One of our better customers builds feed units for a large packaging-machine maker, and that maker reopens the unit price every year. They need a low-inertia brushless AC servo motor from us, 6,000 a year. I want our factory cost under €220, so there is something left to give in those talks. It starts and stops all day in a dry, dusty hall at 40 °C. IP50 is enough, but leave room for a shaft seal, because some will ask for one.

It must give 6.55 N m continuously at stall, 4.2 N m at 5,000 rpm (2.2 kW) and 19.8 N m peak, with rotor inertia under 4.5 kg cm². A belt pulls 500 N sideways at the middle of the shaft extension, and the bearings should last 20,000 hours like that at full speed. The machine has the IEC FF115 face: a 95 mm recess and four M8 bolts on a 115 mm circle. The shaft is 19 k6 with its tip 40 mm from that face, a 6 x 6 x 25 key and an M6 thread in the end. There is 110 mm across the body, 85 mm above the shaft line and 205 mm behind the face, not counting the customer's plugs. It rides on a moving arm, so 6.5 kg at most.

Their drive is 400 V class, three-phase, 9.2 A continuous and 32 A peak (amplitudes). It reads a two-pole resolver and a contact that opens when the winding is too hot. The cables end in M17 plugs, one with three phases and earth, one 17-way signal. Fitters must be able to lead them forward, sideways or back without extra parts. We wind, machine, grind, balance and test in house, and have the usual suppliers around us for sheet metal, forgings, castings, boards, rubber, plastics, profiles, powder metal, harnesses and bearings.

# The design

**A rotor between two limits**

Torque at a given magnetic loading goes with rotor diameter squared times length, and inertia with one more diameter squared. So the inertia limit pushes me toward a thin rotor and the 205 mm length limit toward a short one. I take 50 mm over the magnets and a 76.3 mm stack. At 60 mm the inertia would rise by 1.44 to about 5.3 kg cm², over the limit. At 40 mm the stack would grow by 43 mm and the body from 175 to 218 mm, also over. The shear at the rotor's surface is 6.55 N m / (2 x 150 cm³) = 22 kPa at stall, reasonable without a fan.

Twelve teeth and eight poles let each coil sit on one tooth, so the end turns stand only 12 mm out of the stack. This pairing cogs 24 times a turn, every 15°. I split the magnets into three rows and step them by 5°, which cancels the main ripple. Each row has its own sintered steel sleeve, with ribs that place eight neodymium arcs. One sleeve part serves all three rows; only its angle in the press changes. An aramid band 0.25 mm thick keeps a cracked magnet in place and leaves 0.55 mm of running gap.

Each tooth gets 40 turns of 0.95 mm wire, four coils in series to a phase. I estimate 0.132 Wb of linkage cold. That gives 1.5 x 4 x 0.132 x 9.2 = 7.3 N m. Neodymium loses about 0.12 % per kelvin, so with the magnets at 115 °C it is 6.5 N m, just short of the rating; 36 turns would give only 5.8. At 5,000 rpm the same linkage makes about 340 V between lines, which a 400 V drive can still push against.

**Getting the wire in**

Over the inner half of a slot the full coils leave only 0.56 mm between them, so no winding nozzle can finish them inside a closed stator. Twelve loose tooth segments would solve that, but they have to be handled and lined up one by one. Instead the progressive die leaves eleven webs, 0.4 mm wide, at the rim. The bonded stack opens out straight, the teeth stand 23 mm apart for winding, and then it closes on a mandrel. The die is dear, but with 1.3 million laminations a year it should pay back in winding time; I have no figures for that yet.

Aramid paper lines the slots. Moulded PPS caps guide the end turns and carry the terminal pins. A ring board joins the coils, so nobody sorts 24 loose wire ends. Epoxy then fills both ends and carries heat to the housing.

**Holding it in aluminium**

An iron body is stiff and cheap, but the housing alone is about 325 cm³: 0.9 kg in aluminium, 2.3 kg in iron. That would take the motor from 5.5 to about 7 kg. A one-piece aluminium casting needs a core some 140 mm long, and its draft would leave a lot to bore away. So I use an extruded tube between two die-cast shields. The profile comes with an 86.6 mm bore, and the stator seat takes only 0.7 mm a side.

A round flange would be at least 125 mm across just to reach the outside of the bolt holes. A 98.3 mm square puts them in its corners, and deep reliefs along the housing let the M8 heads and a tool in from behind.

The stack is 0.16 mm larger than its 88 mm seat and goes in with the housing at 200 °C. Aluminium grows away from steel by about 0.001 mm per kelvin on this diameter, so a mean fit grips to about 160 °C but the loosest only to 94 °C. A 3 mm dowel in a groove of the stack therefore carries the torque if the grip goes: 19.8 N m at 44 mm is 450 N, or 64 MPa of shear. Its pressure on the aluminium, reversing all day, is still to be worked out.

**Shaft and bearings**

The bearing centres are 121.5 mm apart and the belt pulls 33.5 mm ahead of the front one. The front bearing carries 500 x 155 / 121.5 = 638 N, the rear 138 N. A 6004 (9.95 kN rating) would last some 12,600 hours at 5,000 rpm. A 6204 at 12.7 kN gives (12,700/638)³ million turns, or 26,000 hours, so I take that. It is held both ways by a lip, a collar and two circlips, and bonded into its seat so that it stays tight when the aluminium is hot. There is room in front of it for a 7 mm lip seal. The rear 6202 floats against a 60 N wave washer, because housing and shaft grow differently.

The C45 shaft sees its highest bending stress in the undercut below the front bearing's rear edge, 19.5 mm across: 16 N m / 728 mm³ = 22 MPa. With 14 MPa of torsion and a notch factor of 3 it comes to 97 MPa; C45 bears about 250 in fatigue.

**The rear end**

The resolver is a frameless one. Its rotor is clocked by a flat on the shaft and its stator can be turned to electrical zero and clamped. A housed unit would add its own bearings and a coupling, in cost and in length.

For the cables, a straight receptacle on top leaves 36 mm for itself, the plug and the cable's bend, which is not enough. Receptacles on the back could not lead a cable forward. I buy two M17 angle receptacles that swivel 180° and stand side by side on a flat deck. The deck is left bare, so that their bases are earthed through it.

The phase leads, the thermal switches and the resolver all end in keyed plugs under the rear cover. The phase plug is reached through a window in the shield. Three switches in series, one on a coil of each phase, open at 140 °C.

**Order of building**

The stator is wound, joined to its ring board and flash-tested in the open, while a fault can still be repaired. Then it drops into the hot housing from the rear, along the dowel, and is potted. The banded rotor goes into the front shield and the pair is guided in from the front. The rear shield follows with its receptacles, then the resolver, its guard and the cover. For service, with the cover off, the phase and thermal plugs pulled and four screws out, the rear shield comes away with its receptacles.

**Against the brief**

- Stall torque 6.55 N m: 6.5 expected hot, a miss. The stack must grow: 4 mm more gives about 6.8, and length and inertia allow it; to be tested.
- Peak 19.8 N m: I estimate 19.7 at 32 A, hot and with the teeth saturating, so it needs the longer stack too; to be tested.
- 4.2 N m at 5,000 rpm: 340 V leaves room under 400, but the inductive drop must be added; the heating is to be tested.
- Inertia under 4.5 kg cm²: met, about 3.7 by adding up the rotor's rings.
- 500 N for 20,000 hours: met for the balls at 26,000; grease life in a hot motor is to be tested.
- Flange, shaft, key and end thread: met, with a 95 j6 pilot, four 10 mm holes on 115 mm, 19 k6 to 40 mm, 6 x 6 x 25 and M6. The shaft's shoulder stands 4.3 mm ahead of the face, so that a pulley clears the pilot; the 19 mm seat itself is 35.7 mm long.
- 110 mm across: met, 98.3. 85 mm above the shaft: met, 76.8. 205 mm behind the face: met, 175 to the cover and 184 with a receptacle turned back.
- 6.5 kg: met, 5.5 by estimate.
- Resolver, thermal contact and M17 plugs: met, with 2 poles, opening at 140 °C, 3 pins and earth, and 17 pins. Cables forward, sideways or back: met, though sideways each leads only to its own side, so the two cannot leave on the same side; the customer must say if that will do.
- IP50: O-rings, gaskets and sealed bearings are there; to be tested. Room for a 7 mm shaft seal: met, 7.4 mm.
- 40 °C hall: 160 turns a phase make 0.82 Ω cold and about 1.15 Ω hot, so stall, at 9.2 A, loses about 146 W. The skin sheds only some 60 W, so the machine's face must take the rest if the winding is to stay near 125 °C; to be agreed with the customer and tested.
- €220: not costed; quotes and our hours must be added up before release. The extruded housing, cast shields, hinged stack, single sleeve part and frameless resolver serve it.

The weak spots are my own trades. The lamination webs bend once open and once shut, and need a trial on real strip. The thermal and resolver plugs are good for 130 °C, while the rear shield may reach 125 °C. That leaves only 5 K, so it must be measured, and a hotter-rated type taken if the plugs get warmer than 130 °C.

design.py (build123d, millimetres) builds the pieces and their assembly, and ends with product, the parts list, where each made piece names the folder of its shop programs. Its other words: bodies: what moves as one, the first standing still; joins: how the copies of a body hold; joints: a tree, each at 0 in the pose drawn; holds_by: the pair that keeps a setting, or hand, or load; flexible: thin and springy; cables: drawn only; order: each copy with the way it comes from, and how far; show: about six seconds of the product at work; stands: false if it is held, hung or bolted down; mounted: what a wall, door or bench holds; in_place: wound, tied or threaded where it sits; carries: the load of its use; yearly: how many are made in a year; spec: the ratings, loads, sizes and flows of such a product; drives: what moves each axis; tools: tool points with their payload; tolerances: datums, sizes and fits that matter, by piece. Part 1 of 3:

FILE: design.py
"""Low-inertia brushless AC servo motor: 115 mm flange, 76 mm stack, 12 teeth, 8 poles, resolver, 400 V class."""

import functools
import math

from build123d import *


# Pieces are built about the motor's axis: z runs rearward and y is up.
# A size whose name ends in _AT is a distance behind the mounting face.

# ---------------------------------------------------------------- frame and fits
FRAME = 98.3  # across the flats of flange and housing
HALF = FRAME / 2
BODY_L = 175  # mounting face to the crown of the rear cover
LEAD_IN = 0.5
STOCK = 0.5  # left on a die casting's machined faces
DRAFT, CORE_DRAFT, CAST_RADIUS = 1.5, 2, 0.7  # die castings: outside, inside, and in their corners
PITCHES = {2.5: 0.45, 3: 0.5, 4: 0.7, 6: 1}
TAP_DRILLS = {2.5: 2.05, 3: 2.5, 4: 3.3, 6: 5}
CLEARANCE_HOLES = {2.5: 2.7, 3: 3.4, 4: 4.5}

# ---------------------------------------------------------------- housing
FLANGE_T = 10.16
REAR_AT = 149  # the joint between housing and rear shield
HOUSING_L = REAR_AT - FLANGE_T
RELIEF, RELIEF_R = 32, 7  # the corner reliefs clear the heads of M8 mounting bolts
RELIEF_FLOOR = (RELIEF + RELIEF_R) * math.sqrt(2) - RELIEF_R
GROOVE_FLOOR = 45.6
HOUSING_CORNERS = [(HALF, 11.6, 1.5), (GROOVE_FLOOR, 17.5, 1), (GROOVE_FLOOR, 19.5, 1), (HALF, 22.5, 1), (HALF, RELIEF, 1.5), (RELIEF, RELIEF, RELIEF_R), (RELIEF, HALF, 3)]
EXTRUDED_BORE = 86.6
STATOR_SEAT = 88
SPIGOT_SEAT, SPIGOT_SEAT_L = 89, 10.5
SPIGOT_D = SPIGOT_SEAT - 0.01  # H7/h6: the spigots centre the rotor in the stator
O_RING_BORE, O_RING_CORD = 86, 1.5
O_GROOVE_D, O_GROOVE_W, O_GROOVE_OFF = 86.6, 2, 2  # 20% squeeze; its place from the joint face
SCREW_FAR, SCREW_NEAR = 45, 28
FRONT_SCREWS = [(sx * x, sy * y) for x, y in ((SCREW_FAR, SCREW_NEAR), (SCREW_NEAR, SCREW_FAR)) for sx in (1, -1) for sy in (1, -1)]
REAR_SCREWS = [(sx * x, y) for x, y in ((SCREW_FAR, SCREW_NEAR), (SCREW_NEAR, -SCREW_FAR)) for sx in (1, -1)]
SHIELD_SCREW, SHIELD_SCREW_L, SHIELD_THREAD_L = 4, 12, 10
DOWEL_D, DOWEL_L, DOWEL_TIP, DOWEL_TURN, DOWEL_AT = 3, 5, 43, 315, 110  # it clocks and keys the stator, from the floor of a corner relief
DOWEL_HOLE = DOWEL_D - 0.02

# ---------------------------------------------------------------- front shield, IEC 60072 flange FF115
BOLT_CIRCLE, BOLT_HOLE, BOLT_CORE = 115, 10, 9
PILOT_D, PILOT_H = 95, 2.8  # j6
EAR_R = 7.5
FLANGE_STOCK = 0.8  # on the flange's rear face, where the gate lies
NOTCH_R, NOTCH_DEPTH, NOTCH_START = 4, 6, 18.5  # the screw pockets; their slanted wall meets the edge at NOTCH_START
POCKET_INNER, POCKET_OUTER, POCKET_FLOOR = 28, 41.5, 17
RIB_W = 9
HUB_R, HUB_CONE_FROM, HUB_CONE_TO = 30.3, 1, 4.5
EJECTOR_R, EJECTOR_OUT, EJECTOR_SIDE, EJECTOR_SUNK = 2.2, 39, 6.3, 0.4
CUP_END = 20
RIB_CORE_OUT, RIB_CORE_L, RIB_CORE_W, RIB_CORE_DEPTH = 35.5, 11, 6.4, 17.5
PIN_CORE_D, PIN_CORE_OUT, PIN_CORE_ANGLES, PIN_CORE_DEPTH = 3.6, 47.2, (18, 39, 51, 72), 8  # under the housing's end
LIP_D, LIP_END, LIP_HUB_R = 41, 23, 27
MOUTH_CHAMFER = 1.3

# ---------------------------------------------------------------- bearings: bore, outside, width, outside of the inner ring
FRONT_BEARING, FRONT_BEARING_AT = (20, 47, 14, 29.5), 6.5  # 6204-2RS, located; its bore also takes the optional 20 x 47 x 7 lip seal
REAR_BEARING, REAR_BEARING_AT = (15, 35, 11, 21.4), 129.5  # 6202-2RS, floating
FRONT_SHOULDER_AT = FRONT_BEARING_AT + FRONT_BEARING[2]
FRONT_SEAT = FRONT_BEARING[1] + 0.02  # the outer ring is bonded in with retaining compound for 200 C, which takes up its end play and holds when the seat is hot
CREEP_GROOVE_D, CREEP_RING_AT = 37.6, REAR_BEARING_AT + REAR_BEARING[2] / 2  # an O-ring, squeezed 13%, keeps the floating ring from creeping in its seat
WAVE_AT = REAR_BEARING_AT + REAR_BEARING[2]
SEAL_T, SEAL_SUNK = 0.8, 0.3
OUTER_RACE, BALL = 0.83, 0.3  # the outer race's bore as a share of its outside; a ball as a share of outside less bore
BORE_CLIP_T, BORE_CLIP_GROOVE, BORE_CLIP_SLOT = 1.75, 49.5, 1.85  # DIN 472 47
BORE_CLIP_B, BORE_CLIP_LUG, BORE_CLIP_HOLE, BORE_CLIP_GAP = 4.4, 6.4, 2.5, 7.3
SHAFT_CLIP_T, SHAFT_CLIP_GROOVE, SHAFT_CLIP_SLOT = 1.2, 19, 1.3  # DIN 471 20
SHAFT_CLIP_B, SHAFT_CLIP_LUG, SHAFT_CLIP_HOLE, SHAFT_CLIP_GAP = 2.6, 4, 2, 3.6
CLIP_TURN = -40  # where the circlips' lugs point
WAVE_OD, WAVE_ID, WAVE_T, WAVE_H = 34.6, 29, 0.4, 1.7  # 3.8 high when free, 60 N as fitted
SHIM_ID, SHIM_OD, SHIM_T = 25, 34.9, 0.5  # DIN 988; it keeps the wave washer off the aluminium
WAVE_FLOOR = WAVE_AT + WAVE_H + SHIM_T - REAR_AT

# ---------------------------------------------------------------- stator
TEETH, FIRST_TOOTH = 12, 45
TOOTH_PITCH = 360 / TEETH
TOOTH_ANGLES = [FIRST_TOOTH + k * TOOTH_PITCH for k in range(TEETH)]
STACK_AT, LAYERS, LAYER_T = 38, 218, 0.35
STACK_L = LAYERS * LAYER_T
STACK_END = STACK_AT + STACK_L
STATOR_D, STATOR_BORE = STATOR_SEAT + 0.16, 51.6  # shrunk into the housing at 200 C
TOOTH_W, SLOT_OPENING, SLOT_CORNER = 7, 2.4, 0.5
SHOE_TIP, SHOE_ROOT, YOKE = 26.2, 28, 38.5  # from the axis, along the middle of a tooth
HINGE_WEB, JOINT_GAP, END_GAP = 0.4, 0.02, 0.8  # the yoke is sheared through at each slot, but for a web at the rim; one web is punched away
HINGE_W, HINGE_L = 0.8, 2  # the oblong relief behind each web, which spreads its bend
HINGE_OUT = STATOR_D / 2 - HINGE_WEB - HINGE_W / 2
BACK_GROOVE_W, BACK_GROOVE_FLOOR = DOWEL_D + 0.1, 42.7  # behind each tooth: for the winder's holder, the dowel and the resin
PEG_D, PEG_L, PEGS_OUT = 1.6, 2.8, (27.3, 40.5)
LINER_T, LINER_BEND, LINER_LIP, LINER_CUFF, LINER_PLAY = 0.25, 0.25, 2.4, 3, 0.03  # the cuff stands out of the stack at each end
LINER_L = STACK_L + 2 * LINER_CUFF
WIRE_D, TURNS = 0.95, 40  # 1.04 over the enamel, laid in five layers of 9, 9, 9, 9 and 4
SADDLE_R = TOOTH_W / 2 + LINER_PLAY + LINER_T
COIL_INNER, COIL_OUTER, COIL_T, COIL_GAP = 28.3, 38.2, 4.8, LINER_PLAY + LINER_T  # the gap to the middle of the slot holds the liner's flap
FOOT_H, FOOT_PLAY = LINER_CUFF + 0.5, 0.05  # a cap's foot stands between the cuffs
COIL_L, CROWN_H = STACK_L + 2 * FOOT_H, FOOT_H + SADDLE_R + COIL_T
CAP_H, CAP_WALL, CAP_DRAFT, INNER_CHEEK_W, OUTER_CHEEK_W = 14, 1.8, 1, 12.8, 19
POST_D, POST_OUT, POST_SIDE = 3.6, 40.1, 4.5
PIN_D, PIN_GRIP, PIN_COLLAR_D, PIN_COLLAR_T, PIN_H = 1.2, 3.5, 2.4, 0.6, 3  # terminal pins; the board lies on their collars
PIN_SOCKET, PIN_SHANK_D, PIN_RIBS_D = 1.15, 1.1, 1.24  # the shank clears its hole, and four ribs cut into the brittle post without bursting it
SWITCH_D, SWITCH_T, SWITCH_TEETH = 9, 4, TOOTH_ANGLES[1:4]  # over the insulating cap; one lies on a coil of each phase
SWITCH_LINK_D, SWITCH_LEAD_D, SWITCH_LEAD_OUT, SWITCH_TURN = 2, 3.2, 40.5, 120  # the sleeves of its links and of its pair of leads
FRONT_POTTING_H, REAR_POTTING_H, POTTING_BORE = CAP_H, 21, 52.2

# ---------------------------------------------------------------- connection ring and plugs
BOARD_RISE = CAP_H + PIN_H
BOARD_AT = STACK_END + BOARD_RISE
BOARD_OD, BOARD_ID, BOARD_T, BOARD_NOTCH = 86, 54, 1.6, 5
PIN_HOLE, HEADER_HOLE, SOLDER_TIP = 1.5, 2.1, 1
HEADER_OUT, HEADER_PITCH, HEADER_T, HEADER_W, HEADER_H, HEADER_TAIL_D = 34.25, 5.7, 7.5, 18.2, 14.8, 1.8  # it stands on the board, toward +x
HEADER_AT = BOARD_AT + BOARD_T
HEADER_POLES = [(0, k * HEADER_PITCH) for k in (1, 0, -1)]  # U, V, W
SILO_W, SILO_L, SILO_KEY, PHASE_PLUG_H = 4.4, 8, 1.4, 12
LATCH_W, LATCH_T, LATCH_GAP, LATCH_BARB, LATCH_DROP = 4, 1, 1.2, 0.7, 3
PLUG_PITCH, PLUG_WALL, PLUG_L, PLUG_Y = 2, 0.8, 11, -4  # the in-line plugs lie under the rear cover
THERMAL_PLUG, THERMAL_PLUG_X, THERMAL_PLUG_AT = (2, 1), -40, 164  # columns and rows of contacts
RESOLVER_PLUG, RESOLVER_PLUG_X, RESOLVER_PLUG_AT = (3, 2), -32, 165.5

# ---------------------------------------------------------------- rotor
POLES, ROWS, ROW_SKEW = 8, 3, 5
MAGNET_L, MAGNET_T, MAGNET_ARC, ROTOR_D, BAND_T, BOND = 25.4, 3.5, 38, 50, 0.25, 0.05
SLEEVE_D, SLEEVE_BORE, SLEEVE_L = ROTOR_D - 2 * MAGNET_T, 24, MAGNET_L + 0.2  # one for each row, longer than the longest magnet
SLEEVE_RIB_W, SLEEVE_RIB_H = 2.4, 0.8  # between the magnets, with 0.1 of play a side
ROTOR_L = ROWS * SLEEVE_L
ROW_TURNS = [(row - 1) * ROW_SKEW for row in range(ROWS)]  # from the output keyway; the press holds each sleeve by its ribs at this angle
BALANCE_D, BALANCE_T = ROTOR_D - 2 * BOND, 4

# ---------------------------------------------------------------- resolver, size 15
RESOLVER_AT, RESOLVER_L = 145, 16
RESOLVER_SEAT, RESOLVER_FLANGE_L, RESOLVER_BODY_D, RESOLVER_ROTOR_D, RESOLVER_BORE, RESOLVER_GAP = 37, 8, 33, 20, 9.52, 0.3
RESOLVER_END = RESOLVER_AT + RESOLVER_L
RESOLVER_LEAD_TURN, RESOLVER_LEAD_AT = 180, RESOLVER_END - 2.5
RESOLVER_FLAT, SPANNER_NOTCH = 4.2, 2.5  # the flat that clocks its rotor, from the axis; two notches turn its stator to zero
SPACER_D, SPACER_BORE, SPACER_L = 19, 9.6, RESOLVER_AT - WAVE_AT
NUT_THREAD, NUT_PITCH, NUT_FLATS, NUT_H = 8, 1, 13, 6.8
CLAMP_OUT, CLAMP_ANGLES, CLAMP_WASHER_D, CLAMP_WASHER_T = 21.5, (30, 150, 270), 9, 0.8
INNER_SCREW, INNER_SCREW_L, INNER_THREAD_L = 3, 6, 6.5
GUARD_OUT, GUARD_ANGLES, GUARD_TAB_W = 33, (90, 210, 330), 8
GUARD_R, GUARD_SKIRT, GUARD_TOP_R, GUARD_H, GUARD_WALL, GUARD_SLOT, GUARD_SLOT_FROM = 28.5, 8.5, 14, 19.5, 1.5, 17, 19  # the slot lets the resolver be set 12 degrees either way
GUARD_WASHER_D, GUARD_WASHER_T = 7, 0.5

# ---------------------------------------------------------------- shaft; extension 19 k6 x 40 to IEC 60072, key to DIN 6885 B
SHAFT_D, SHAFT_OUT = 19, 40
KEY_W, KEY_L, KEY_CHAMFER, KEYWAY_DEPTH, KEYWAY_L = 6, 25, 0.3, 3.5, 32
KEYWAY_W = KEY_W - 0.03  # P9: the key is pressed in
END_THREAD, END_THREAD_L, END_CENTRE = 6, 16, 9  # with a 60 degree centre, DIN 332 D
SHOULDER_AT = -PILOT_H - 1.5  # a pulley that is drawn up to the shoulder clears the shield
K_FIT, SHRINK_FIT = 0.01, 0.04
SHAFT_END, TAIL_CENTRE = 169, 2.5  # the tail and its centre hole
SHAFT_STEPS = [  # diameter and where it ends
    (SHAFT_D + K_FIT, SHOULDER_AT),
    (FRONT_BEARING[0] + K_FIT, FRONT_SHOULDER_AT),
    (26.5, STACK_AT - BALANCE_T),
    (SLEEVE_BORE + SHRINK_FIT, STACK_AT + ROTOR_L + BALANCE_T + LEAD_IN),
    (20, REAR_BEARING_AT),
    (REAR_BEARING[0] + K_FIT, WAVE_AT - 0.3),
    (RESOLVER_BORE - 0.02, RESOLVER_END - 2),
    (NUT_THREAD, SHAFT_END),
]
COLLAR = 2  # the largest step
SHAFT_CHAMFER = 0.3
UNDERCUT_W, UNDERCUT_DEPTH = 1.5, 0.25  # at the ground shoulders
SHAFT_GROOVES = [  # floor diameter, from, to
    (SHAFT_D - 2 * UNDERCUT_DEPTH, SHOULDER_AT - UNDERCUT_W, SHOULDER_AT),
    (SHAFT_CLIP_GROOVE, FRONT_BEARING_AT - SHAFT_CLIP_SLOT, FRONT_BEARING_AT),
    (FRONT_BEARING[0] - 2 * UNDERCUT_DEPTH, FRONT_SHOULDER_AT - UNDERCUT_W, FRONT_SHOULDER_AT),
    (SLEEVE_BORE - 2 * UNDERCUT_DEPTH, STACK_AT - BALANCE_T, STACK_AT - BALANCE_T + UNDERCUT_W),
    (REAR_BEARING[0] - 2 * UNDERCUT_DEPTH, REAR_BEARING_AT, REAR_BEARING_AT + UNDERCUT_W),
    (NUT_THREAD - 1.5 * NUT_PITCH, RESOLVER_END - 2, RESOLVER_END),
]

# ---------------------------------------------------------------- rear shield; its z runs from the joint face
REAR_L, REAR_WALL, DECK_T = 21.5, 3.4, 7
DECK_HALF, DECK_DROP, PAD_HALF, SHOULDER_FOOT = 28, 45, 23, 43.5
KEEL_HALF, KEEL_RISE = 23, 43  # the underside
DECK_STOCK = 0.9
REAR_TAPER = REAR_L * math.tan(math.radians(DRAFT))
REAR_EAR_R, REAR_EAR_T = 4, 4
REAR_SPIGOT_L, REAR_SPIGOT_INNER = 7, 41
WEB_T, REAR_RIB_T, REAR_RIB_H, BOSS_R, BOSS_H = 3, 2.6, 5, 3.5, 6.5
REAR_HUB_R, REAR_HUB_L, REAR_LIP_D, RESOLVER_PAD_R = 21.5, 19, 28, 26.7
RESOLVER_PAD = RESOLVER_AT + RESOLVER_FLANGE_L - REAR_AT - 0.2  # the resolver's flange stands proud, so that the washers clamp it
WINDOW_OUT, WINDOW_W, WINDOW_ARC = 34.8, 10, 30  # the thermal plug passes it
PLUG_WINDOW_PLAY = 0.8  # round the phase plug and its latch
EARTH_X, EARTH_Y, EARTH_BOSS_R, EARTH_TOP, EARTH_SCREW, EARTH_SCREW_L = 29, 18, 4.2, 4.5, 4, 8
EARTH_TURN = 110  # the way that the terminal points
TERMINAL_D, TERMINAL_T, TERMINAL_NECK, TERMINAL_BARREL, TERMINAL_CRIMP = 8, 0.75, 7, 3.3, 4.8
EARTH_WASHER_D, EARTH_WASHER_T, EARTH_WASHER_W = 7.6, 0.9, 1.5  # DIN 127 B

# ---------------------------------------------------------------- rear cover
GASKET_T, GASKET_FITTED, GASKET_EAR_R = 1.5, 1, 5.9  # squeezed by a third
STOP_R, STOP_PLAY, COVER_BOSS_R = 2.7, 0.1, 4.3  # the screws draw the cover's stops down onto the shield
COVER_AT = REAR_AT + REAR_L + GASKET_FITTED
COVER_T, DOME_R, DOME_TOP_R, COVER_LIP_H, COVER_LIP_T, COVER_LIP_PLAY = 2, 31, 27, 2.5, 2, 0.25
COVER_SCREWS = [(sx * x, y) for x, y in ((30.8, 33.2), (30.6, -31.4)) for sx in (1, -1)]
COVER_SCREW, COVER_SCREW_L, COVER_THREAD_L = 3, 8, 7

# ---------------------------------------------------------------- swivelling angle receptacles, M17 x 1; y runs up from the deck
SWIVEL_X, SWIVEL_AT, SWIVEL_RANGE = 15, REAR_AT + REAR_L / 2, 180
SEAT_GASKET_D, SEAT_GASKET_T, SEAT_GASKET_FITTED = 16.5, 1, 0.8  # it lies in a recess, so that the base is earthed on the bare deck
BASE_W, BASE_T, BASE_H, BASE_SCREW_PITCH, LEAD_WAY = 21, 5.8, 9, 16, 11
BASE_SCREW, BASE_SCREW_L, BASE_THREAD_L = 2.5, 10, 5
NECK_R, NECK_SPIGOT_R, NECK_SPIGOT_L = 8, 6.8, 4
SNAP_RING_T, SNAP_RING_W, SNAP_RING_GAP, SNAP_RING_RISE = 0.8, 1.2, 2.5, BASE_H - 2.3  # it keeps the elbow in its base
ELBOW_R, ELBOW_H, ELBOW_FRONT, ELBOW_REAR, SKIRT_R, SKIRT_RISE = 8.8, 18.8, 10, 9, 8.6, 10.5
BARREL_D, BARREL_BORE, BARREL_L = 17, 14.4, 13.5
BARREL_SPIGOT_D, BARREL_SPIGOT_L, INSERT_BEAD, INSERT_BEAD_W = 16, 1.8, 0.3, 1.2
BARREL_KEY_W, BARREL_KEY_H, BARREL_KEY_L = 1.4, 0.7, 5  # it clocks the insert
LEAD_SLEEVE_WALL = 0.7
INSERT_L, CONTACT_TAIL, CONTACT_BARB = 6.5, 2, 0.3
POWER_PIN_D, SIGNAL_PIN_D = 2, 0.6
SIGNAL_REACH, PHASE_REACH, EARTH_REACH = 5.5, 4.8, 6.3  # earth makes first and breaks last
POWER_PIN_SIDE, WELL_D, CODING_W, CODING_DEPTH = 2.8, 3.6, 2.2, 3
CHAMBER_D, CHAMBER_DEPTH = 2.9, 4.5  # each crimp is sunk in its own chamber: 6.3 of creepage to the shell, 11.7 between phases
EARTH_CLIP_T, EARTH_CLIP_W, EARTH_CLIP_L, EARTH_CLIP_PRESS = 0.3, 1.6, 3, 0.1  # it bonds the shell to the earth pin
POWER_LEAD_D, SIGNAL_LEAD_D = 1.8, 0.9  # 1.0 and 0.14 mm2 in FEP
POWER_PINS = [(sx * POWER_PIN_SIDE, sy * POWER_PIN_SIDE) for sx, sy in ((1, -1), (-1, -1), (-1, 1), (1, 1))]  # A, B, C, D: U, V, W, earth
BLIND_D, BLIND_PLACES = 1.4, [(0, 0), (5.6, 0), (-5.6, 0), (0, -5.6)]  # blind places: a motor without a brake has no contacts in them
SIGNAL_RINGS = [(0, 1), (2.6, 5), (5.1, 11)]  # radius and number of pins

AXIS = Location(Plane(origin=(0, 0, HALF), x_dir=(-1, 0, 0), z_dir=(0, 1, 0)))  # the motor's own axes in the product


# ================================================================ sketches and features that several pieces share
def polar(radius, angle):
    return radius * math.cos(math.radians(angle)), radius * math.sin(math.radians(angle))


def turned(point, angle):
    x, y = polar(1, angle)
    return point[0] * x - point[1] * y, point[0] * y + point[1] * x


def slope(length, angle):
    return length * math.tan(math.radians(angle))


def half_section(*points):
    """The outline through (radius, z) points, to be revolved about z."""
    with BuildSketch(Plane.XZ) as section:
        Polygon(*points, align=None)
    return section.sketch


def ring_section(bore, outside, length, edge):
    """The half section of a ring with all four edges chamfered."""
    with BuildSketch(Plane.XZ) as section:
        with Locations((bore / 2, 0)):
            Rectangle((outside - bore) / 2, length, align=Align.MIN)
        chamfer(section.vertices(), edge)
    return section.sketch


def outline(corners):
    """The outline through (x, y, corner radius) points."""
    with BuildSketch() as flat:
        Polygon(*[corner[:2] for corner in corners], align=None)
        for x, y, radius in corners:
            if radius:
                fillet(flat.vertices().sort_by_distance((x, y, 0))[0], radius)
    return flat.sketch


def both_sides(corners):
    return [*corners, *[(-x, y, radius) for x, y, radius in reversed(corners)]]


def inset(corners, distances):
    """The corners of an anticlockwise outline whose sides are moved inward, each by its distance."""
    lines = []
    for (x0, y0, _), (x1, y1, _), distance in zip(corners, corners[1:] + corners[:1], distances):
        length = math.hypot(x1 - x0, y1 - y0)
        nx, ny = (y0 - y1) / length, (x1 - x0) / length
        lines.append((nx, ny, nx * x0 + ny * y0 + distance))
    return [((c * e - f * b) / (a * e - d * b), (a * f - d * c) / (a * e - d * b), corner[2]) for (a, b, c), (d, e, f), corner in zip(lines[-1:] + lines, lines, corners)]


def drill_depth(thread, length):
    """How deep the tap drill's full diameter goes."""
    return length + 1.6 * PITCHES[thread]


@functools.cache
def tapped_hole(thread, length):
    """A blind tapped hole from z = 0 toward +z, with its countersink and the drill's point."""
    major, core, depth, mouth = thread / 2, TAP_DRILLS[thread] / 2, drill_depth(thread, length), 0.05 * thread
    with BuildPart() as hole:
        revolve(half_section((0, 0), (major + mouth, 0), (major, mouth), (major, length), (core, length), (core, depth), (0, depth + slope(core, 20))))
    return hole.part


def blind_pocket(mouth, depth):
    """What a die's core leaves: drafted walls, and a radius at the floor."""
    with BuildPart() as pocket:
        extrude(mouth, depth, taper=CORE_DRAFT)
        fillet(pocket.edges().group_by(Axis(mouth.center(), mouth.faces()[0].normal_at()))[-1], CAST_RADIUS)
    return pocket.part


UP = (Align.CENTER, Align.CENTER, Align.MIN)
DOWN = (Align.CENTER, Align.CENTER, Align.MAX)
FORWARD, LENGTHWISE = Rot(180, 0, 0), Rot(0, 90, 0)


# ================================================================ housing
def housing_corners():
    return both_sides([*[(x, -y, radius) for x, y, radius in reversed(HOUSING_CORNERS)], *HOUSING_CORNERS])


def make_housing():
    seat, shoulder = SPIGOT_SEAT / 2, STACK_AT - FLANGE_T
    with BuildPart() as housing:
        extrude(outline(housing_corners()), HOUSING_L)
        # a spigot seat at each end; the stator goes in from the rear, down to the shoulder
        revolve(half_section((0, 0), (seat + LEAD_IN, 0), (seat, 2 * LEAD_IN), (seat, SPIGOT_SEAT_L), (EXTRUDED_BORE / 2, SPIGOT_SEAT_L), (EXTRUDED_BORE / 2, shoulder),
                             (STATOR_SEAT / 2, shoulder), (STATOR_SEAT / 2, HOUSING_L - SPIGOT_SEAT_L - 2 * LEAD_IN), (seat, HOUSING_L - SPIGOT_SEAT_L),
                             (seat, HOUSING_L - 2 * LEAD_IN), (seat + LEAD_IN, HOUSING_L), (0, HOUSING_L)), mode=Mode.SUBTRACT)
        with Locations(Rot(0, 0, DOWEL_TURN) * Pos(DOWEL_TIP, 0, DOWEL_AT - FLANGE_T) * LENGTHWISE):
            Cylinder(DOWEL_HOLE / 2, 2 * DOWEL_L, align=UP, mode=Mode.SUBTRACT)
        with Locations(*FRONT_SCREWS, *[Location((x, y, HOUSING_L), (180, 0, 0)) for x, y in REAR_SCREWS]):
            add(tapped_hole(SHIELD_SCREW, SHIELD_THREAD_L), mode=Mode.SUBTRACT)
    return housing.part


def make_stator_dowel():
    with BuildPart() as dowel:
        Cylinder(DOWEL_D / 2, DOWEL_L, align=UP)
        chamfer(dowel.edges().filter_by(GeomType.CIRCLE), 0.3)
    return dowel.part


# ================================================================ front shield; z = 0 is the mounting face
def flange_face(side):
    """The flange at the floor of its eight screw pockets."""
    edge = side / 2
    reach = math.hypot(edge - SCREW_FAR, SCREW_NEAR - NOTCH_START)
    lean = math.atan2(edge - SCREW_FAR, SCREW_NEAR - NOTCH_START) + math.asin(NOTCH_R / reach)
    top = SCREW_NEAR + NOTCH_R
    eighth = [(edge, NOTCH_START, 1.5), (edge - (top - NOTCH_START) * math.tan(lean), top, NOTCH_R), (edge, top, 1.5)]
    quarter = [*eighth, (edge, edge, EAR_R - HALF + edge), *[(y, x, radius) for x, y, radius in reversed(eighth)]]
    return outline([(*turned(corner, 90 * k), corner[2]) for k in range(4) for corner in quarter])


def flange_pockets():
    """The four pockets between pilot ring, hub and diagonal ribs."""
    with BuildSketch(Plane.XY.offset(-PILOT_H - STOCK)) as pockets:
        Circle(POCKET_OUTER)
        Circle(POCKET_INNER, mode=Mode.SUBTRACT)
        for angle in (45, 135):
            Rectangle(FRAME, RIB_W, rotation=angle, mode=Mode.SUBTRACT)
        fillet(pockets.vertices().filter_by(lambda v: math.hypot(v.X, v.Y) > HUB_R), 3)
        fillet(pockets.vertices().filter_by(lambda v: math.hypot(v.X, v.Y) < POCKET_INNER + 0.1), 1.5)
    return pockets.sketch


@functools.cache
def front_shield_casting():
    front, parting = -PILOT_H - STOCK, FLANGE_T + FLANGE_STOCK
    pilot, spigot, bore, lip = PILOT_D / 2 + STOCK, SPIGOT_D / 2 + STOCK, FRONT_BEARING[1] / 2 - STOCK, LIP_D / 2 - STOCK
    shoulder = FRONT_SHOULDER_AT - STOCK
    with BuildPart() as casting:
        with BuildSketch(Plane.XY.offset(parting).reverse()):
            RectangleRounded(FRAME, FRAME, EAR_R)
        extrude(amount=parting - NOTCH_DEPTH, taper=DRAFT)
        extrude(Plane.XY.offset(NOTCH_DEPTH).reverse() * flange_face(FRAME - 2 * slope(parting - NOTCH_DEPTH, DRAFT)), NOTCH_DEPTH + STOCK, taper=DRAFT)
        # pilot ring in front; spigot, cup and bearing lip behind
        revolve(half_section((0, front), (pilot, front), (pilot + 0.15, -STOCK), (0, -STOCK)))
        revolve(Plane.XZ * outline([(0, parting, 0), (spigot + 0.3, parting, 0), (spigot, CUP_END, 0), (LIP_HUB_R + 2, CUP_END, 2 * CAST_RADIUS), (LIP_HUB_R, LIP_END, 2 * CAST_RADIUS), (0, LIP_END, 0)]))
        add(blind_pocket(flange_pockets(), POCKET_FLOOR - front), mode=Mode.SUBTRACT)
        revolve(half_section((0, HUB_CONE_FROM), (POCKET_INNER, HUB_CONE_FROM), (HUB_R, HUB_CONE_TO), (HUB_R + 0.4, POCKET_FLOOR - 1), (HUB_R + 1.4, POCKET_FLOOR), (0, POCKET_FLOOR)))
        with BuildSketch(Plane.XY.offset(POCKET_FLOOR + 1).reverse()):
            with PolarLocations(EJECTOR_OUT, 4, 45), Locations((0, EJECTOR_SIDE), (0, -EJECTOR_SIDE)):
                Circle(EJECTOR_R + slope(POCKET_FLOOR + 1 + PILOT_H, DRAFT))
        extrude(amount=POCKET_FLOOR + 1 + PILOT_H - EJECTOR_SUNK, taper=DRAFT)
        # the ribs and the flange's heavy places are cored from behind
        with BuildSketch(Plane.XY.offset(LIP_END).reverse()):
            with PolarLocations(RIB_CORE_OUT, 4, 45):
                SlotOverall(RIB_CORE_L, RIB_CORE_W)
        extrude(amount=RIB_CORE_DEPTH + LIP_END - CUP_END, taper=CORE_DRAFT, mode=Mode.SUBTRACT)
        with PolarLocations(0, 4), Locations(*[(*polar(PIN_CORE_OUT, angle), parting) for angle in PIN_CORE_ANGLES]):
            Cone(PIN_CORE_D / 2 - slope(PIN_CORE_DEPTH, 2 * DRAFT), PIN_CORE_D / 2, PIN_CORE_DEPTH, align=DOWN, mode=Mode.SUBTRACT)
        revolve(Plane.XZ * outline([(0, front, 0), (bore + 0.1, front, 0), (bore - 0.4, shoulder, CAST_RADIUS), (lip - 0.1, shoulder, 0), (lip + 0.1, LIP_END, 0), (0, LIP_END, 0)]), mode=Mode.SUBTRACT)
        with Locations((0, 0, -STOCK)), PolarLocations(BOLT_CIRCLE / 2, 4, 45):
            Cone(BOLT_CORE / 2, BOLT_CORE / 2 - slope(parting + STOCK, 3), parting + STOCK, align=UP, mode=Mode.SUBTRACT)
    return casting.part


def make_front_shield():
    pilot, spigot, bore, groove = PILOT_D / 2, SPIGOT_D / 2, FRONT_SEAT / 2, FLANGE_T + O_GROOVE_OFF
    clip = FRONT_BEARING_AT - BORE_CLIP_SLOT
    with BuildPart() as shield:
        add(front_shield_casting())
        # turned: mounting face, pilot, joint face, spigot with its O-ring groove, bearing seat with its circlip groove
        revolve(half_section((bore + MOUTH_CHAMFER, -PILOT_H), (pilot - LEAD_IN, -PILOT_H), (pilot, LEAD_IN - PILOT_H), (pilot, 0), (FRAME, 0), (FRAME, FLANGE_T),
                             (spigot, FLANGE_T), (spigot, groove), (O_GROOVE_D / 2, groove), (O_GROOVE_D / 2, groove + O_GROOVE_W), (spigot, groove + O_GROOVE_W),
                             (spigot, CUP_END - 2 * LEAD_IN), (spigot - LEAD_IN, CUP_END), (spigot - LEAD_IN, LIP_END + 1), (LIP_D / 2, LIP_END + 1), (LIP_D / 2, FRONT_SHOULDER_AT),
                             (bore, FRONT_SHOULDER_AT), (bore, FRONT_BEARING_AT), (BORE_CLIP_GROOVE / 2, FRONT_BEARING_AT), (BORE_CLIP_GROOVE / 2, clip), (bore, clip),
                             (bore, MOUTH_CHAMFER - PILOT_H)), mode=Mode.INTERSECT)
        with PolarLocations(BOLT_CIRCLE / 2, 4, 45):
            Hole(BOLT_HOLE / 2)
        with Locations(*FRONT_SCREWS):
            Hole(CLEARANCE_HOLES[SHIELD_SCREW] / 2)
    return shield.part


# ================================================================ rear shield, cover and gasket
def rear_corners(deck=HALF):
    return both_sides([(KEEL_HALF, -HALF, 2.5), (KEEL_HALF, -KEEL_RISE, 2), (HALF, -PAD_HALF, 3), (HALF, PAD_HALF, 3), (SHOULDER_FOOT, PAD_HALF, 1.5), (DECK_HALF, DECK_DROP, 2), (DECK_HALF, deck, 1.5)])


def cover_corners():
    """The rear shield's outline at its rear face: drafted all round, but for the milled deck."""
    corners = rear_corners(HALF + REAR_TAPER)
    return inset(corners, [REAR_TAPER] * len(corners))


def room_corners(play=0.0):
    """The mouth of the room that holds the resolver and the leads."""
    wall = REAR_TAPER + REAR_WALL + play
    shoulder_run = (SHOULDER_FOOT - DECK_HALF) / (DECK_DROP - PAD_HALF)
    keel_run = (HALF - KEEL_HALF) / (KEEL_RISE - PAD_HALF)
    corners = both_sides([(KEEL_HALF - keel_run * (HALF - KEEL_RISE), -HALF, 4), (HALF, -PAD_HALF, 4), (HALF, PAD_HALF - (HALF - SHOULDER_FOOT) / shoulder_run, 4), (DECK_HALF - shoulder_run * (HALF - DECK_DROP), HALF, 3)])
    return inset(corners, [wall, wall, wall, DECK_T + play, wall, wall, wall, wall])


def rear_room(top):
    """The die's core for that room, which spares the bosses of the cover's screws."""
    with BuildPart() as room:
        add(blind_pocket(Plane.XY.offset(top) * -outline(room_corners()).face(), top - WEB_T))
        with Locations(*[(x, y, WEB_T) for x, y in COVER_SCREWS]):
            Cone(COVER_BOSS_R + slope(top - WEB_T, CORE_DRAFT), COVER_BOSS_R, top - WEB_T, align=UP, mode=Mode.SUBTRACT)
    return room.part


@functools.cache
def rear_shield_casting():
    parting, top = -STOCK, REAR_L + STOCK
    spigot, bearing, resolver, lip = SPIGOT_D / 2 + STOCK, REAR_BEARING[1] / 2 - STOCK, RESOLVER_SEAT / 2 - STOCK, REAR_LIP_D / 2 - STOCK
    wave_floor, resolver_floor = WAVE_FLOOR - STOCK, RESOLVER_AT - REAR_AT + STOCK
    front_side = Plane.XY.offset(parting).reverse()
    with BuildPart() as casting:
        extrude(Plane.XY.offset(parting) * outline(rear_corners(HALF + DECK_STOCK)), top - parting, taper=DRAFT)
        with BuildSketch(Plane.XY.offset(parting)):
            for x, y in REAR_SCREWS:
                inward = Vector(x, y) - Vector(x, y).normalized() * REAR_EAR_R
                with Locations(inward):
                    SlotCenterToCenter(2 * REAR_EAR_R, 2 * REAR_EAR_R, rotation=math.degrees(math.atan2(y, x)))
        extrude(amount=REAR_EAR_T - parting, taper=2 * DRAFT)
        # the room, the resolver's pad and the earth boss
        add(rear_room(top), mode=Mode.SUBTRACT)
        with Locations((0, 0, WEB_T)):
            Cone(RESOLVER_PAD_R + 0.1, RESOLVER_PAD_R, RESOLVER_PAD + STOCK - WEB_T, align=UP)
        with Locations((EARTH_X, EARTH_Y, WEB_T)):
            Cone(EARTH_BOSS_R + 0.2, EARTH_BOSS_R, EARTH_TOP - WEB_T, align=UP)
        # toward the stator: spigot, bearing hub, six ribs and the screw bosses
        revolve(half_section((REAR_SPIGOT_INNER - 0.7, parting), (spigot + 0.2, parting), (spigot, -REAR_SPIGOT_L), (REAR_SPIGOT_INNER + 0.4, -REAR_SPIGOT_L), (REAR_SPIGOT_INNER, parting - 0.7)))
        revolve(half_section((0, parting), (REAR_HUB_R + 1.5, parting), (REAR_HUB_R + 0.5, parting - 1), (REAR_HUB_R - 0.2, -REAR_HUB_L), (0, -REAR_HUB_L)))
        with BuildSketch(front_side):
            with PolarLocations((REAR_HUB_R + REAR_SPIGOT_INNER) / 2, 6, 30):
                Rectangle(REAR_SPIGOT_INNER - REAR_HUB_R + 3, REAR_RIB_T)
        extrude(amount=REAR_RIB_H + parting, taper=2 * CORE_DRAFT)
        with Locations(*[(*polar(CLAMP_OUT, a), parting) for a in CLAMP_ANGLES], *[(*polar(GUARD_OUT, a), parting) for a in GUARD_ANGLES], (EARTH_X, EARTH_Y, parting)):
            Cone(BOSS_R, BOSS_R + 0.4, BOSS_H + parting, align=DOWN)
        with BuildSketch(Plane.XY.offset(parting)):
            SlotArc(Edge.make_circle(WINDOW_OUT, start_angle=SWITCH_TURN - WINDOW_ARC / 2, end_angle=SWITCH_TURN + WINDOW_ARC / 2), WINDOW_W)
            with Locations((HEADER_OUT, -(LATCH_GAP + LATCH_T) / 2)):
                RectangleRounded(HEADER_T + 2 * PLUG_WINDOW_PLAY, HEADER_W + LATCH_GAP + LATCH_T + 2 * PLUG_WINDOW_PLAY, 2)
        extrude(amount=WEB_T - parting, taper=-2 * CORE_DRAFT, mode=Mode.SUBTRACT)
        revolve(Plane.XZ * outline([(0, -REAR_HUB_L, 0), (bearing + 0.1, -REAR_HUB_L, 0), (bearing - 0.3, wave_floor, CAST_RADIUS), (lip - 0.1, wave_floor, 0), (lip + 0.1, resolver_floor, 0),
                                    (resolver - 0.3, resolver_floor, CAST_RADIUS), (resolver + 0.1, RESOLVER_PAD + STOCK, 0), (0, RESOLVER_PAD + STOCK, 0)]), mode=Mode.SUBTRACT)
    return casting.part


def base_screws():
    """The eight screws of the two receptacles: x, and the distance behind the mounting face."""
    side = BASE_SCREW_PITCH / 2
    return [(x + dx, SWIVEL_AT + dz) for x in (SWIVEL_X, -SWIVEL_X) for dx in (side, -side) for dz in (side, -side)]


def make_rear_shield():
    spigot, bearing, resolver, lip = SPIGOT_D / 2, REAR_BEARING[1] / 2, RESOLVER_SEAT / 2, REAR_LIP_D / 2
    resolver_floor, groove = RESOLVER_AT - REAR_AT, -O_GROOVE_OFF
    with BuildPart() as shield:
        add(rear_shield_casting())
        # turned: joint face, spigot with its O-ring groove, bearing seat, resolver seat and pad, rear face
        revolve(half_section((bearing + LEAD_IN, -REAR_HUB_L), (spigot - LEAD_IN, -REAR_HUB_L), (spigot - LEAD_IN, -REAR_SPIGOT_L), (spigot, 2 * LEAD_IN - REAR_SPIGOT_L),
                             (spigot, groove - O_GROOVE_W), (O_GROOVE_D / 2, groove - O_GROOVE_W), (O_GROOVE_D / 2, groove), (spigot, groove), (spigot, 0), (FRAME, 0), (FRAME, REAR_L),
                             (RESOLVER_PAD_R + 1, REAR_L), (RESOLVER_PAD_R + 1, RESOLVER_PAD), (resolver + LEAD_IN, RESOLVER_PAD), (resolver, RESOLVER_PAD - LEAD_IN), (resolver, resolver_floor),
                             (lip, resolver_floor), (lip, WAVE_FLOOR), (bearing, WAVE_FLOOR), (bearing, LEAD_IN - REAR_HUB_L)), mode=Mode.INTERSECT)
        with Locations((0, 0, CREEP_RING_AT - REAR_AT)):
            Cylinder(CREEP_GROOVE_D / 2, O_GROOVE_W, mode=Mode.SUBTRACT)
        # the connector deck is milled flat
        split(bisect_by=Plane.XZ.offset(-HALF), keep=Keep.TOP)
        with Locations(*[Location((x, HALF, SWIVEL_AT - REAR_AT), (90, 0, 0)) for x in (SWIVEL_X, -SWIVEL_X)]):
            Cylinder(LEAD_WAY / 2, DECK_T + 1.2, align=UP, mode=Mode.SUBTRACT)
            Cone(LEAD_WAY / 2 + LEAD_IN, LEAD_WAY / 2, LEAD_IN, align=UP, mode=Mode.SUBTRACT)
        with Locations(*[Location((x, HALF, z - REAR_AT), (90, 0, 0)) for x, z in base_screws()]):
            add(tapped_hole(BASE_SCREW, BASE_THREAD_L), mode=Mode.SUBTRACT)
        with Locations(*REAR_SCREWS):
            Cylinder(CLEARANCE_HOLES[SHIELD_SCREW] / 2, REAR_EAR_T, align=UP, mode=Mode.SUBTRACT)
        for thread, length, places in rear_tapped_holes():
            with Locations(*[Location(place, (180, 0, 0)) for place in places]):
                add(tapped_hole(thread, length), mode=Mode.SUBTRACT)
    return shield.part


def rear_tapped_holes():
    """Thread, its length and the mouths of the holes that are tapped from behind."""
    return [(COVER_SCREW, COVER_THREAD_L, [(x, y, REAR_L) for x, y in COVER_SCREWS]),
            (INNER_SCREW, INNER_THREAD_L, [(*polar(CLAMP_OUT, a), RESOLVER_PAD) for a in CLAMP_ANGLES]),
            (INNER_SCREW, INNER_THREAD_L, [(*polar(GUARD_OUT, a), WEB_T) for a in GUARD_ANGLES]),
            (EARTH_SCREW, EARTH_SCREW_L, [(EARTH_X, EARTH_Y, EARTH_TOP)])]


def make_rear_cover():
    crown = BODY_L - COVER_AT
    with BuildPart() as cover:
        extrude(outline(cover_corners()), COVER_T, taper=2 * DRAFT)
        revolve(half_section((0, COVER_T), (DOME_R, COVER_T), (DOME_TOP_R, crown), (0, crown)))
        revolve(half_section((0, 0), (DOME_R - 0.4, 0), (DOME_TOP_R - 0.4, crown - COVER_T), (0, crown - COVER_T)), mode=Mode.SUBTRACT)
        # a lip between the screws locates it in the rear shield and stiffens the gasket's face
        with BuildSketch() as lip:
            add(outline(room_corners(COVER_LIP_PLAY)))
            add(outline(room_corners(COVER_LIP_PLAY + COVER_LIP_T)), mode=Mode.SUBTRACT)
            with Locations(*COVER_SCREWS):
                Circle(GASKET_EAR_R + 1, mode=Mode.SUBTRACT)
        extrude([-face for face in lip.faces()], COVER_LIP_H, taper=2 * CORE_DRAFT)
        with Locations(*COVER_SCREWS):
            Cone(STOP_R, STOP_R + 0.05, GASKET_FITTED, align=DOWN)
            Cylinder(CLEARANCE_HOLES[COVER_SCREW] / 2, GASKET_FITTED, align=DOWN, mode=Mode.SUBTRACT)
            Cone(CLEARANCE_HOLES[COVER_SCREW] / 2, CLEARANCE_HOLES[COVER_SCREW] / 2 + 0.2, COVER_T, align=UP, mode=Mode.SUBTRACT)
    return cover.part


def make_cover_gasket():
    """It passes inboard of the screws, so that no hole goes through the seal."""
    notch = STOP_R + STOP_PLAY
    with BuildPart() as gasket:
        extrude(outline(cover_corners()), GASKET_T)
        with BuildSketch():
            add(outline(room_corners()))
            with Locations(*COVER_SCREWS):
                Circle(GASKET_EAR_R, mode=Mode.SUBTRACT)
        extrude(amount=GASKET_T, mode=Mode.SUBTRACT)
        with BuildSketch():
            for x, y in COVER_SCREWS:
                with Locations(Vector(x, y) + Vector(x, y).normalized() * notch):
                    SlotCenterToCenter(2 * notch, 2 * notch, rotation=math.degrees(math.atan2(y, x)))
        extrude(amount=GASKET_T, mode=Mode.SUBTRACT)
    return gasket.part


# ================================================================ stator; a tooth lies along +x
def slot_edge(out, gap):
    """How far beside the middle of the tooth a point lies that keeps gap from the middle of the slot."""
    return slope(out, TOOTH_PITCH / 2) - gap / math.cos(math.radians(TOOTH_PITCH / 2))


def tooth_side():
    """From the tip of the shoe along the flank to the root of the yoke."""
    return [(SHOE_TIP, slot_edge(SHOE_TIP, SLOT_OPENING / 2), 0.3), (SHOE_ROOT, TOOTH_W / 2, SLOT_CORNER), (YOKE, TOOTH_W / 2, SLOT_CORNER)]


def slot_corners():
    """One slot about +x, from inside the bore and back."""
    start = STATOR_BORE / 2 - 1.5
    side = [(*turned(corner, -TOOTH_PITCH / 2), corner[2]) for corner in [(start, slot_edge(start, SLOT_OPENING / 2), 0), *tooth_side()]]
    return [*side, (YOKE / math.cos(math.radians(TOOTH_PITCH / 2)), 0, 0), *[(x, -y, radius) for x, y, radius in reversed(side)]]


def make_lamination():
    """Twelve segments, linked by eleven hinges. The bonded stack is opened out straight, so that its teeth stand 23 apart and the winder's
    2 mm nozzle has a lane of 5 between the full coils; then it is closed on a mandrel. The shrink fit presses its joints shut."""
    with BuildPart() as lamination:
        with BuildSketch():
            Circle(STATOR_D / 2)
            Circle(STATOR_BORE / 2, mode=Mode.SUBTRACT)
            with PolarLocations(0, TEETH, TOOTH_PITCH / 2):
                add(outline(slot_corners()), mode=Mode.SUBTRACT)
                Rectangle(HINGE_OUT, JOINT_GAP, align=(Align.MIN, Align.CENTER), mode=Mode.SUBTRACT)
            with PolarLocations(HINGE_OUT, TEETH, TOOTH_PITCH / 2):
                SlotOverall(HINGE_L, HINGE_W, rotation=90, mode=Mode.SUBTRACT)
            with PolarLocations(HINGE_OUT, 1, -TOOTH_PITCH / 2):
                Rectangle(HINGE_L, END_GAP, align=(Align.MIN, Align.CENTER), mode=Mode.SUBTRACT)  # the two ends of the chain
            with PolarLocations(BACK_GROOVE_FLOOR, TEETH):
                Rectangle(BACK_GROOVE_W, BACK_GROOVE_W, align=(Align.MIN, Align.CENTER), mode=Mode.SUBTRACT)
            for out in PEGS_OUT:
                with PolarLocations(out, TEETH):
                    Circle(PEG_D / 2, mode=Mode.SUBTRACT)  # for the tooth caps' pegs and the stacking pins
        extrude(amount=LAYER_T)
    return lamination.part


def liner_line(depth=LINER_T / 2):
    """The corners of the liner, so deep under its outer face: lip, flank, yoke, and the flap that is folded over the finished coil to part it from the next phase."""
    corners = [*tooth_side(), (YOKE, slot_edge(YOKE, 0), 0), (SHOE_TIP + 0.5, slot_edge(SHOE_TIP + 0.5, 0), 0)]
    tip, *folds = [Vector(x, y) for x, y, _ in inset(corners, [LINER_PLAY + depth] * len(corners))]
    return [folds[0] + (tip - folds[0]).normalized() * LINER_LIP, *folds]


def make_slot_liner():
    """It wraps one side of a coil; turned end for end it wraps the other."""
    with BuildPart() as liner:
        with BuildSketch():
            with BuildLine():
                FilletPolyline(*liner_line(), radius=LINER_BEND + LINER_T / 2)
            trace(line_width=LINER_T)
        extrude(amount=LINER_L)
    return liner.part


POSTS = [(POST_OUT, -POST_SIDE), (POST_OUT, POST_SIDE)]  # the start and the finish of a coil

@functools.cache
def tooth_cap_body():
    """A foot between the liners' cuffs, a saddle for the end turns between two cheeks, and two posts for the terminal pins."""
    inner, outer = COIL_INNER - FOOT_PLAY - CAP_WALL / 2, COIL_OUTER + FOOT_PLAY + CAP_WALL / 2
    flank, back, wing = TOOTH_W / 2 - FOOT_PLAY, POST_OUT + POST_D / 2 + 0.3, OUTER_CHEEK_W / 2
    side = [(SHOE_TIP + FOOT_PLAY, tooth_side()[0][1] - 0.2, 0.3), (SHOE_ROOT - FOOT_PLAY, flank, 0.8), (YOKE + FOOT_PLAY, flank, SLOT_CORNER), (YOKE + FOOT_PLAY, wing + 0.2, 0.4),
            (POST_OUT + 0.5, wing + 0.2, 0.8), (back, POST_SIDE + POST_D / 2, 0.8)]
    with BuildPart() as cap:
        extrude(Plane.XY.offset(FOOT_H).reverse() * outline([*[(x, -y, radius) for x, y, radius in side], *reversed(side)]), FOOT_H, taper=CAP_DRAFT)
        with BuildSketch(Plane((inner, 0, FOOT_H), x_dir=(0, 1, 0), z_dir=(1, 0, 0))):
            Circle(SADDLE_R)
            split(bisect_by=Plane.XZ, keep=Keep.BOTTOM)
        extrude(amount=outer - inner)
        for out, width in ((inner, INNER_CHEEK_W), (outer, OUTER_CHEEK_W)):
            with BuildSketch(Plane.XY.offset(FOOT_H)), Locations((out, 0)):
                RectangleRounded(CAP_WALL, width, 0.6)
            extrude(amount=CAP_H - FOOT_H, taper=CAP_DRAFT)
        with Locations(*[(x, y, FOOT_H) for x, y in POSTS]):
            Cone(POST_D / 2, POST_D / 2 - slope(CAP_H - FOOT_H, CAP_DRAFT), CAP_H - FOOT_H, align=UP)
    return cap.part


def make_tooth_cap():
    with BuildPart() as cap:
        add(tooth_cap_body())
        # two tapered pegs wedge in the stack and clock the cap
        with Locations(*[(out, 0) for out in PEGS_OUT]):
            Cone(PEG_D / 2 - 0.1, PEG_D / 2 + 0.02, PEG_L, align=DOWN)
        with BuildSketch(), Locations(((COIL_INNER + COIL_OUTER) / 2, 0)):
            RectangleRounded(COIL_OUTER - COIL_INNER - 1, TOOTH_W - 2 * CAP_WALL, 1)
        extrude(amount=FOOT_H + SADDLE_R - CAP_WALL, taper=CAP_DRAFT, mode=Mode.SUBTRACT)
        with Locations(*[(x, y, CAP_H) for x, y in POSTS]):
            Cylinder(PIN_SOCKET / 2, PIN_GRIP, align=DOWN, mode=Mode.SUBTRACT)
    return cap.part


def make_terminal_pin():
    """z = 0 is the top of its post."""
    pin, shank, collar, tip, edge = PIN_D / 2, PIN_SHANK_D / 2, PIN_COLLAR_D / 2, PIN_H + BOARD_T + SOLDER_TIP, 0.3
    with BuildPart() as terminal:
        revolve(half_section((0, -PIN_GRIP), (pin - edge, -PIN_GRIP), (shank, edge - PIN_GRIP), (shank, 0), (pin, 0), (pin, PIN_H - PIN_COLLAR_T), (collar, PIN_H - PIN_COLLAR_T), (collar, PIN_H),
                             (pin, PIN_H), (pin, tip - 2 * edge), (pin - edge, tip), (0, tip)))
        with BuildSketch():
            RegularPolygon(PIN_RIBS_D / 2, 4)
        extrude(amount=LEAD_IN - PIN_GRIP)
    return terminal.part


def coil_side(inner, outer, floor, top, corner):
    """The bundle of turns on one side of a tooth."""
    knee = inner + (top - slot_edge(inner, COIL_GAP)) / slope(1, TOOTH_PITCH / 2)
    return outline([(inner, floor, corner), (outer, floor, corner), (outer, top, corner), (knee, top, 0), (inner, slot_edge(inner, COIL_GAP), corner)])


def wound(side):
    """A section led round a tooth and its two caps; z = 0 is the front of the stack."""
    with BuildPart() as turns:
        extrude(Pos(0, 0, -FOOT_H) * side, COIL_L)
        extrude(Pos(0, 0, -FOOT_H) * mirror(side, Plane.XZ, mode=Mode.PRIVATE), COIL_L, dir=(0, 0, 1))
        revolve(Pos(0, 0, -FOOT_H) * side, Axis((0, 0, -FOOT_H), (-1, 0, 0)), 180)
        revolve(Pos(0, 0, STACK_L + FOOT_H) * side, Axis((0, 0, STACK_L + FOOT_H), (1, 0, 0)), 180)
    return turns.part


def coil_tail():
    """It rises from the end turns, passes over the cheek and is wrapped round its pin; the origin is the top of the post."""
    reach, rise = POST_OUT - COIL_OUTER + 0.7, 1.2
    with BuildPart() as tail:
        with Locations((-reach, 0, rise)):
            Cylinder(WIRE_D / 2, CAP_H - FOOT_H - 2, align=DOWN)
        with BuildSketch(Plane.XY.offset(rise - WIRE_D)):
            with Locations((-reach / 2, 0)):
                SlotCenterToCenter(reach, WIRE_D + 0.1)
            Circle(PIN_D / 2 + WIRE_D)
            Circle(PIN_D / 2 + 0.02, mode=Mode.SUBTRACT)
        extrude(amount=2 * WIRE_D)
    return tail.part


def make_coil():
    """The turns are drawn as one bundle"""
    with BuildPart() as coil:
        add(wound(coil_side(COIL_INNER, COIL_OUTER, SADDLE_R, SADDLE_R + COIL_T, 0.5)))
        with Locations(*[(x, y, STACK_L + CAP_H) for x, y in POSTS]):
            add(coil_tail())
    return coil.part


@functools.cache
def make_thermal_switch():
    """Three capsules in series, each on the crown of a coil between its cap's cheeks, with their sleeved leads as far as these lie in the resin."""
    out, rise = (COIL_INNER + COIL_OUTER) / 2, CROWN_H + SWITCH_T - SWITCH_LINK_D + 0.1
    with BuildPart() as switch:
        with Locations(*[(*polar(out, angle), CROWN_H) for angle in SWITCH_TEETH]):
            Cylinder(SWITCH_D / 2, SWITCH_T, align=UP)
        with BuildSketch(Plane.XY.offset(rise)):
            SlotArc(Edge.make_circle(out, start_angle=SWITCH_TEETH[0], end_angle=SWITCH_TEETH[-1]), SWITCH_LINK_D)
            with PolarLocations((out + SWITCH_LEAD_OUT) / 2, 1, SWITCH_TURN):
                Rectangle(SWITCH_LEAD_OUT - out, SWITCH_LINK_D)
        extrude(amount=SWITCH_LINK_D)
        with Locations((*polar(SWITCH_LEAD_OUT, SWITCH_TURN), rise)):
            Cylinder(SWITCH_LEAD_D / 2, REAR_POTTING_H + 2 - rise, align=UP)
    return switch.part


def pin_places():
    """The start and the finish of each coil on the connection ring."""
    return [[turned(post, angle) for post in POSTS] for angle in TOOTH_ANGLES]


def board_blank():
    with BuildPart() as blank:
        with BuildSketch():
            Circle(BOARD_OD / 2)
            Circle(BOARD_ID / 2, mode=Mode.SUBTRACT)
            with PolarLocations(BOARD_OD / 2, 1, SWITCH_TURN):
                SlotOverall(BOARD_OD - 2 * SWITCH_LEAD_OUT + BOARD_NOTCH, BOARD_NOTCH, mode=Mode.SUBTRACT)  # lets the thermal leads by, and clocks the ring
        extrude(amount=BOARD_T)
    return blank.part


def make_connection_ring():
    with BuildPart() as board:
        add(board_blank())
        with Locations(*[place for pair in pin_places() for place in pair]):
            Hole(PIN_HOLE / 2)
        with Locations((HEADER_OUT, 0)), Locations(*HEADER_POLES):
            Hole(HEADER_HOLE / 2)
    return board.part


def silos(play):
    """One for each phase; the cut corners of the first key the plug."""
    with BuildSketch() as flat:
        with Locations(*HEADER_POLES):
            Rectangle(SILO_W + play, SILO_W + play)
        chamfer(flat.vertices().group_by(Axis.Y)[-1], SILO_KEY)
    return flat.sketch


def latch_barb(root, tip, land, ramp):
    """A catch across the plug's end, from y = root to tip: it holds at z = land and is led in from z = ramp."""
    with BuildPart() as barb:
        with BuildSketch(Plane.YZ):
            Polygon((root, land), (tip, land), (tip, land + (ramp - land) / 4), (root, ramp), align=None)
        extrude(amount=LATCH_W / 2, both=True)
    return barb.part


def make_phase_header():
    """Its housing and solder tails; the blades inside are left out"""
    end, land = -HEADER_W / 2, HEADER_H - LATCH_DROP
    with BuildPart() as header:
        Box(HEADER_T, HEADER_W, HEADER_H, align=UP)
        extrude(Plane.XY.offset(HEADER_H - SILO_L - LEAD_IN) * silos(0.2), SILO_L + LEAD_IN, mode=Mode.SUBTRACT)
        add(latch_barb(end, end - LATCH_GAP + 0.1, land, land + 2.5))
        with Locations(*HEADER_POLES):
            Cylinder(HEADER_TAIL_D / 2, BOARD_T + SOLDER_TIP, align=DOWN)
    return header.part


def make_phase_plug():
    """z = 0 is the top of the header."""
    end, arm = -HEADER_W / 2, -HEADER_W / 2 - LATCH_GAP
    with BuildPart() as plug:
        extrude(silos(0), -SILO_L)
        chamfer(plug.edges().group_by(Axis.Z)[0], 0.3)
        Box(HEADER_T, HEADER_W, PHASE_PLUG_H, align=UP)
        with BuildSketch(Plane.YZ):
            Polygon((end, PHASE_PLUG_H), (arm - LATCH_T, PHASE_PLUG_H), (arm - LATCH_T, -LATCH_DROP - 2), (arm, -LATCH_DROP - 2), (arm, PHASE_PLUG_H - 2), (end, PHASE_PLUG_H - 2), align=None)
        extrude(amount=LATCH_W / 2, both=True)
        add(latch_barb(arm, arm + LATCH_BARB, -LATCH_DROP, -LATCH_DROP - 2))
    return plug.part


def make_inline_plug(columns, rows):
    """The mated halves of a keyed in-line plug, with their latch."""
    thick = rows * PLUG_PITCH + 2 * PLUG_WALL
    with BuildPart() as plug:
        Box(thick, columns * PLUG_PITCH + 2 * PLUG_WALL, PLUG_L, align=UP)
        chamfer(plug.edges().filter_by(Axis.Z).group_by(Axis.X)[-1], PLUG_WALL)
        with Locations((-thick / 2, 0, PLUG_L / 2)):
            Box(2 * PLUG_WALL, PLUG_PITCH, PLUG_L / 2)
    return plug.part


def potting(outside, height, *embedded):
    """The resin round the end turns at one end of the stack. It is drawn through under vacuum; what fills the slots, the back grooves and the chinks round the coils is left out"""
    chink, skin = 0.3, 0.02
    cuff = outline([(corner.X, corner.Y, radius) for corner, radius in zip(liner_line(LINER_T), (0, LINER_BEND, LINER_BEND, LINER_BEND, 0))])
    turns = wound(coil_side(COIL_INNER - chink, COIL_OUTER + 2 * chink, TOOTH_W / 2 - chink, SADDLE_R + COIL_T + skin, 0))
    with BuildPart() as resin:
        revolve(half_section((POTTING_BORE / 2, 0), (outside / 2, 0), (outside / 2, height), (POTTING_BORE / 2, height)))
        with BuildSketch():
            RegularPolygon(YOKE + chink, TEETH, major_radius=False, rotation=FIRST_TOOTH + TOOTH_PITCH / 2)
            with PolarLocations(0, TEETH, FIRST_TOOTH):
                add([cuff, mirror(cuff, Plane.XZ, mode=Mode.PRIVATE)], mode=Mode.SUBTRACT)
        extrude(amount=LINER_CUFF, mode=Mode.SUBTRACT)
        for inlay, places in ((tooth_cap_body(), [Rot(0, 0, angle) for angle in TOOTH_ANGLES]), (turns, [Rot(0, 0, angle) * FORWARD for angle in TOOTH_ANGLES]), *embedded):
            with Locations(*places):
                add(inlay, mode=Mode.SUBTRACT)
    return max(resin.solids(), key=lambda solid: solid.volume)


def make_front_potting():
    return potting(EXTRUDED_BORE, FRONT_POTTING_H)
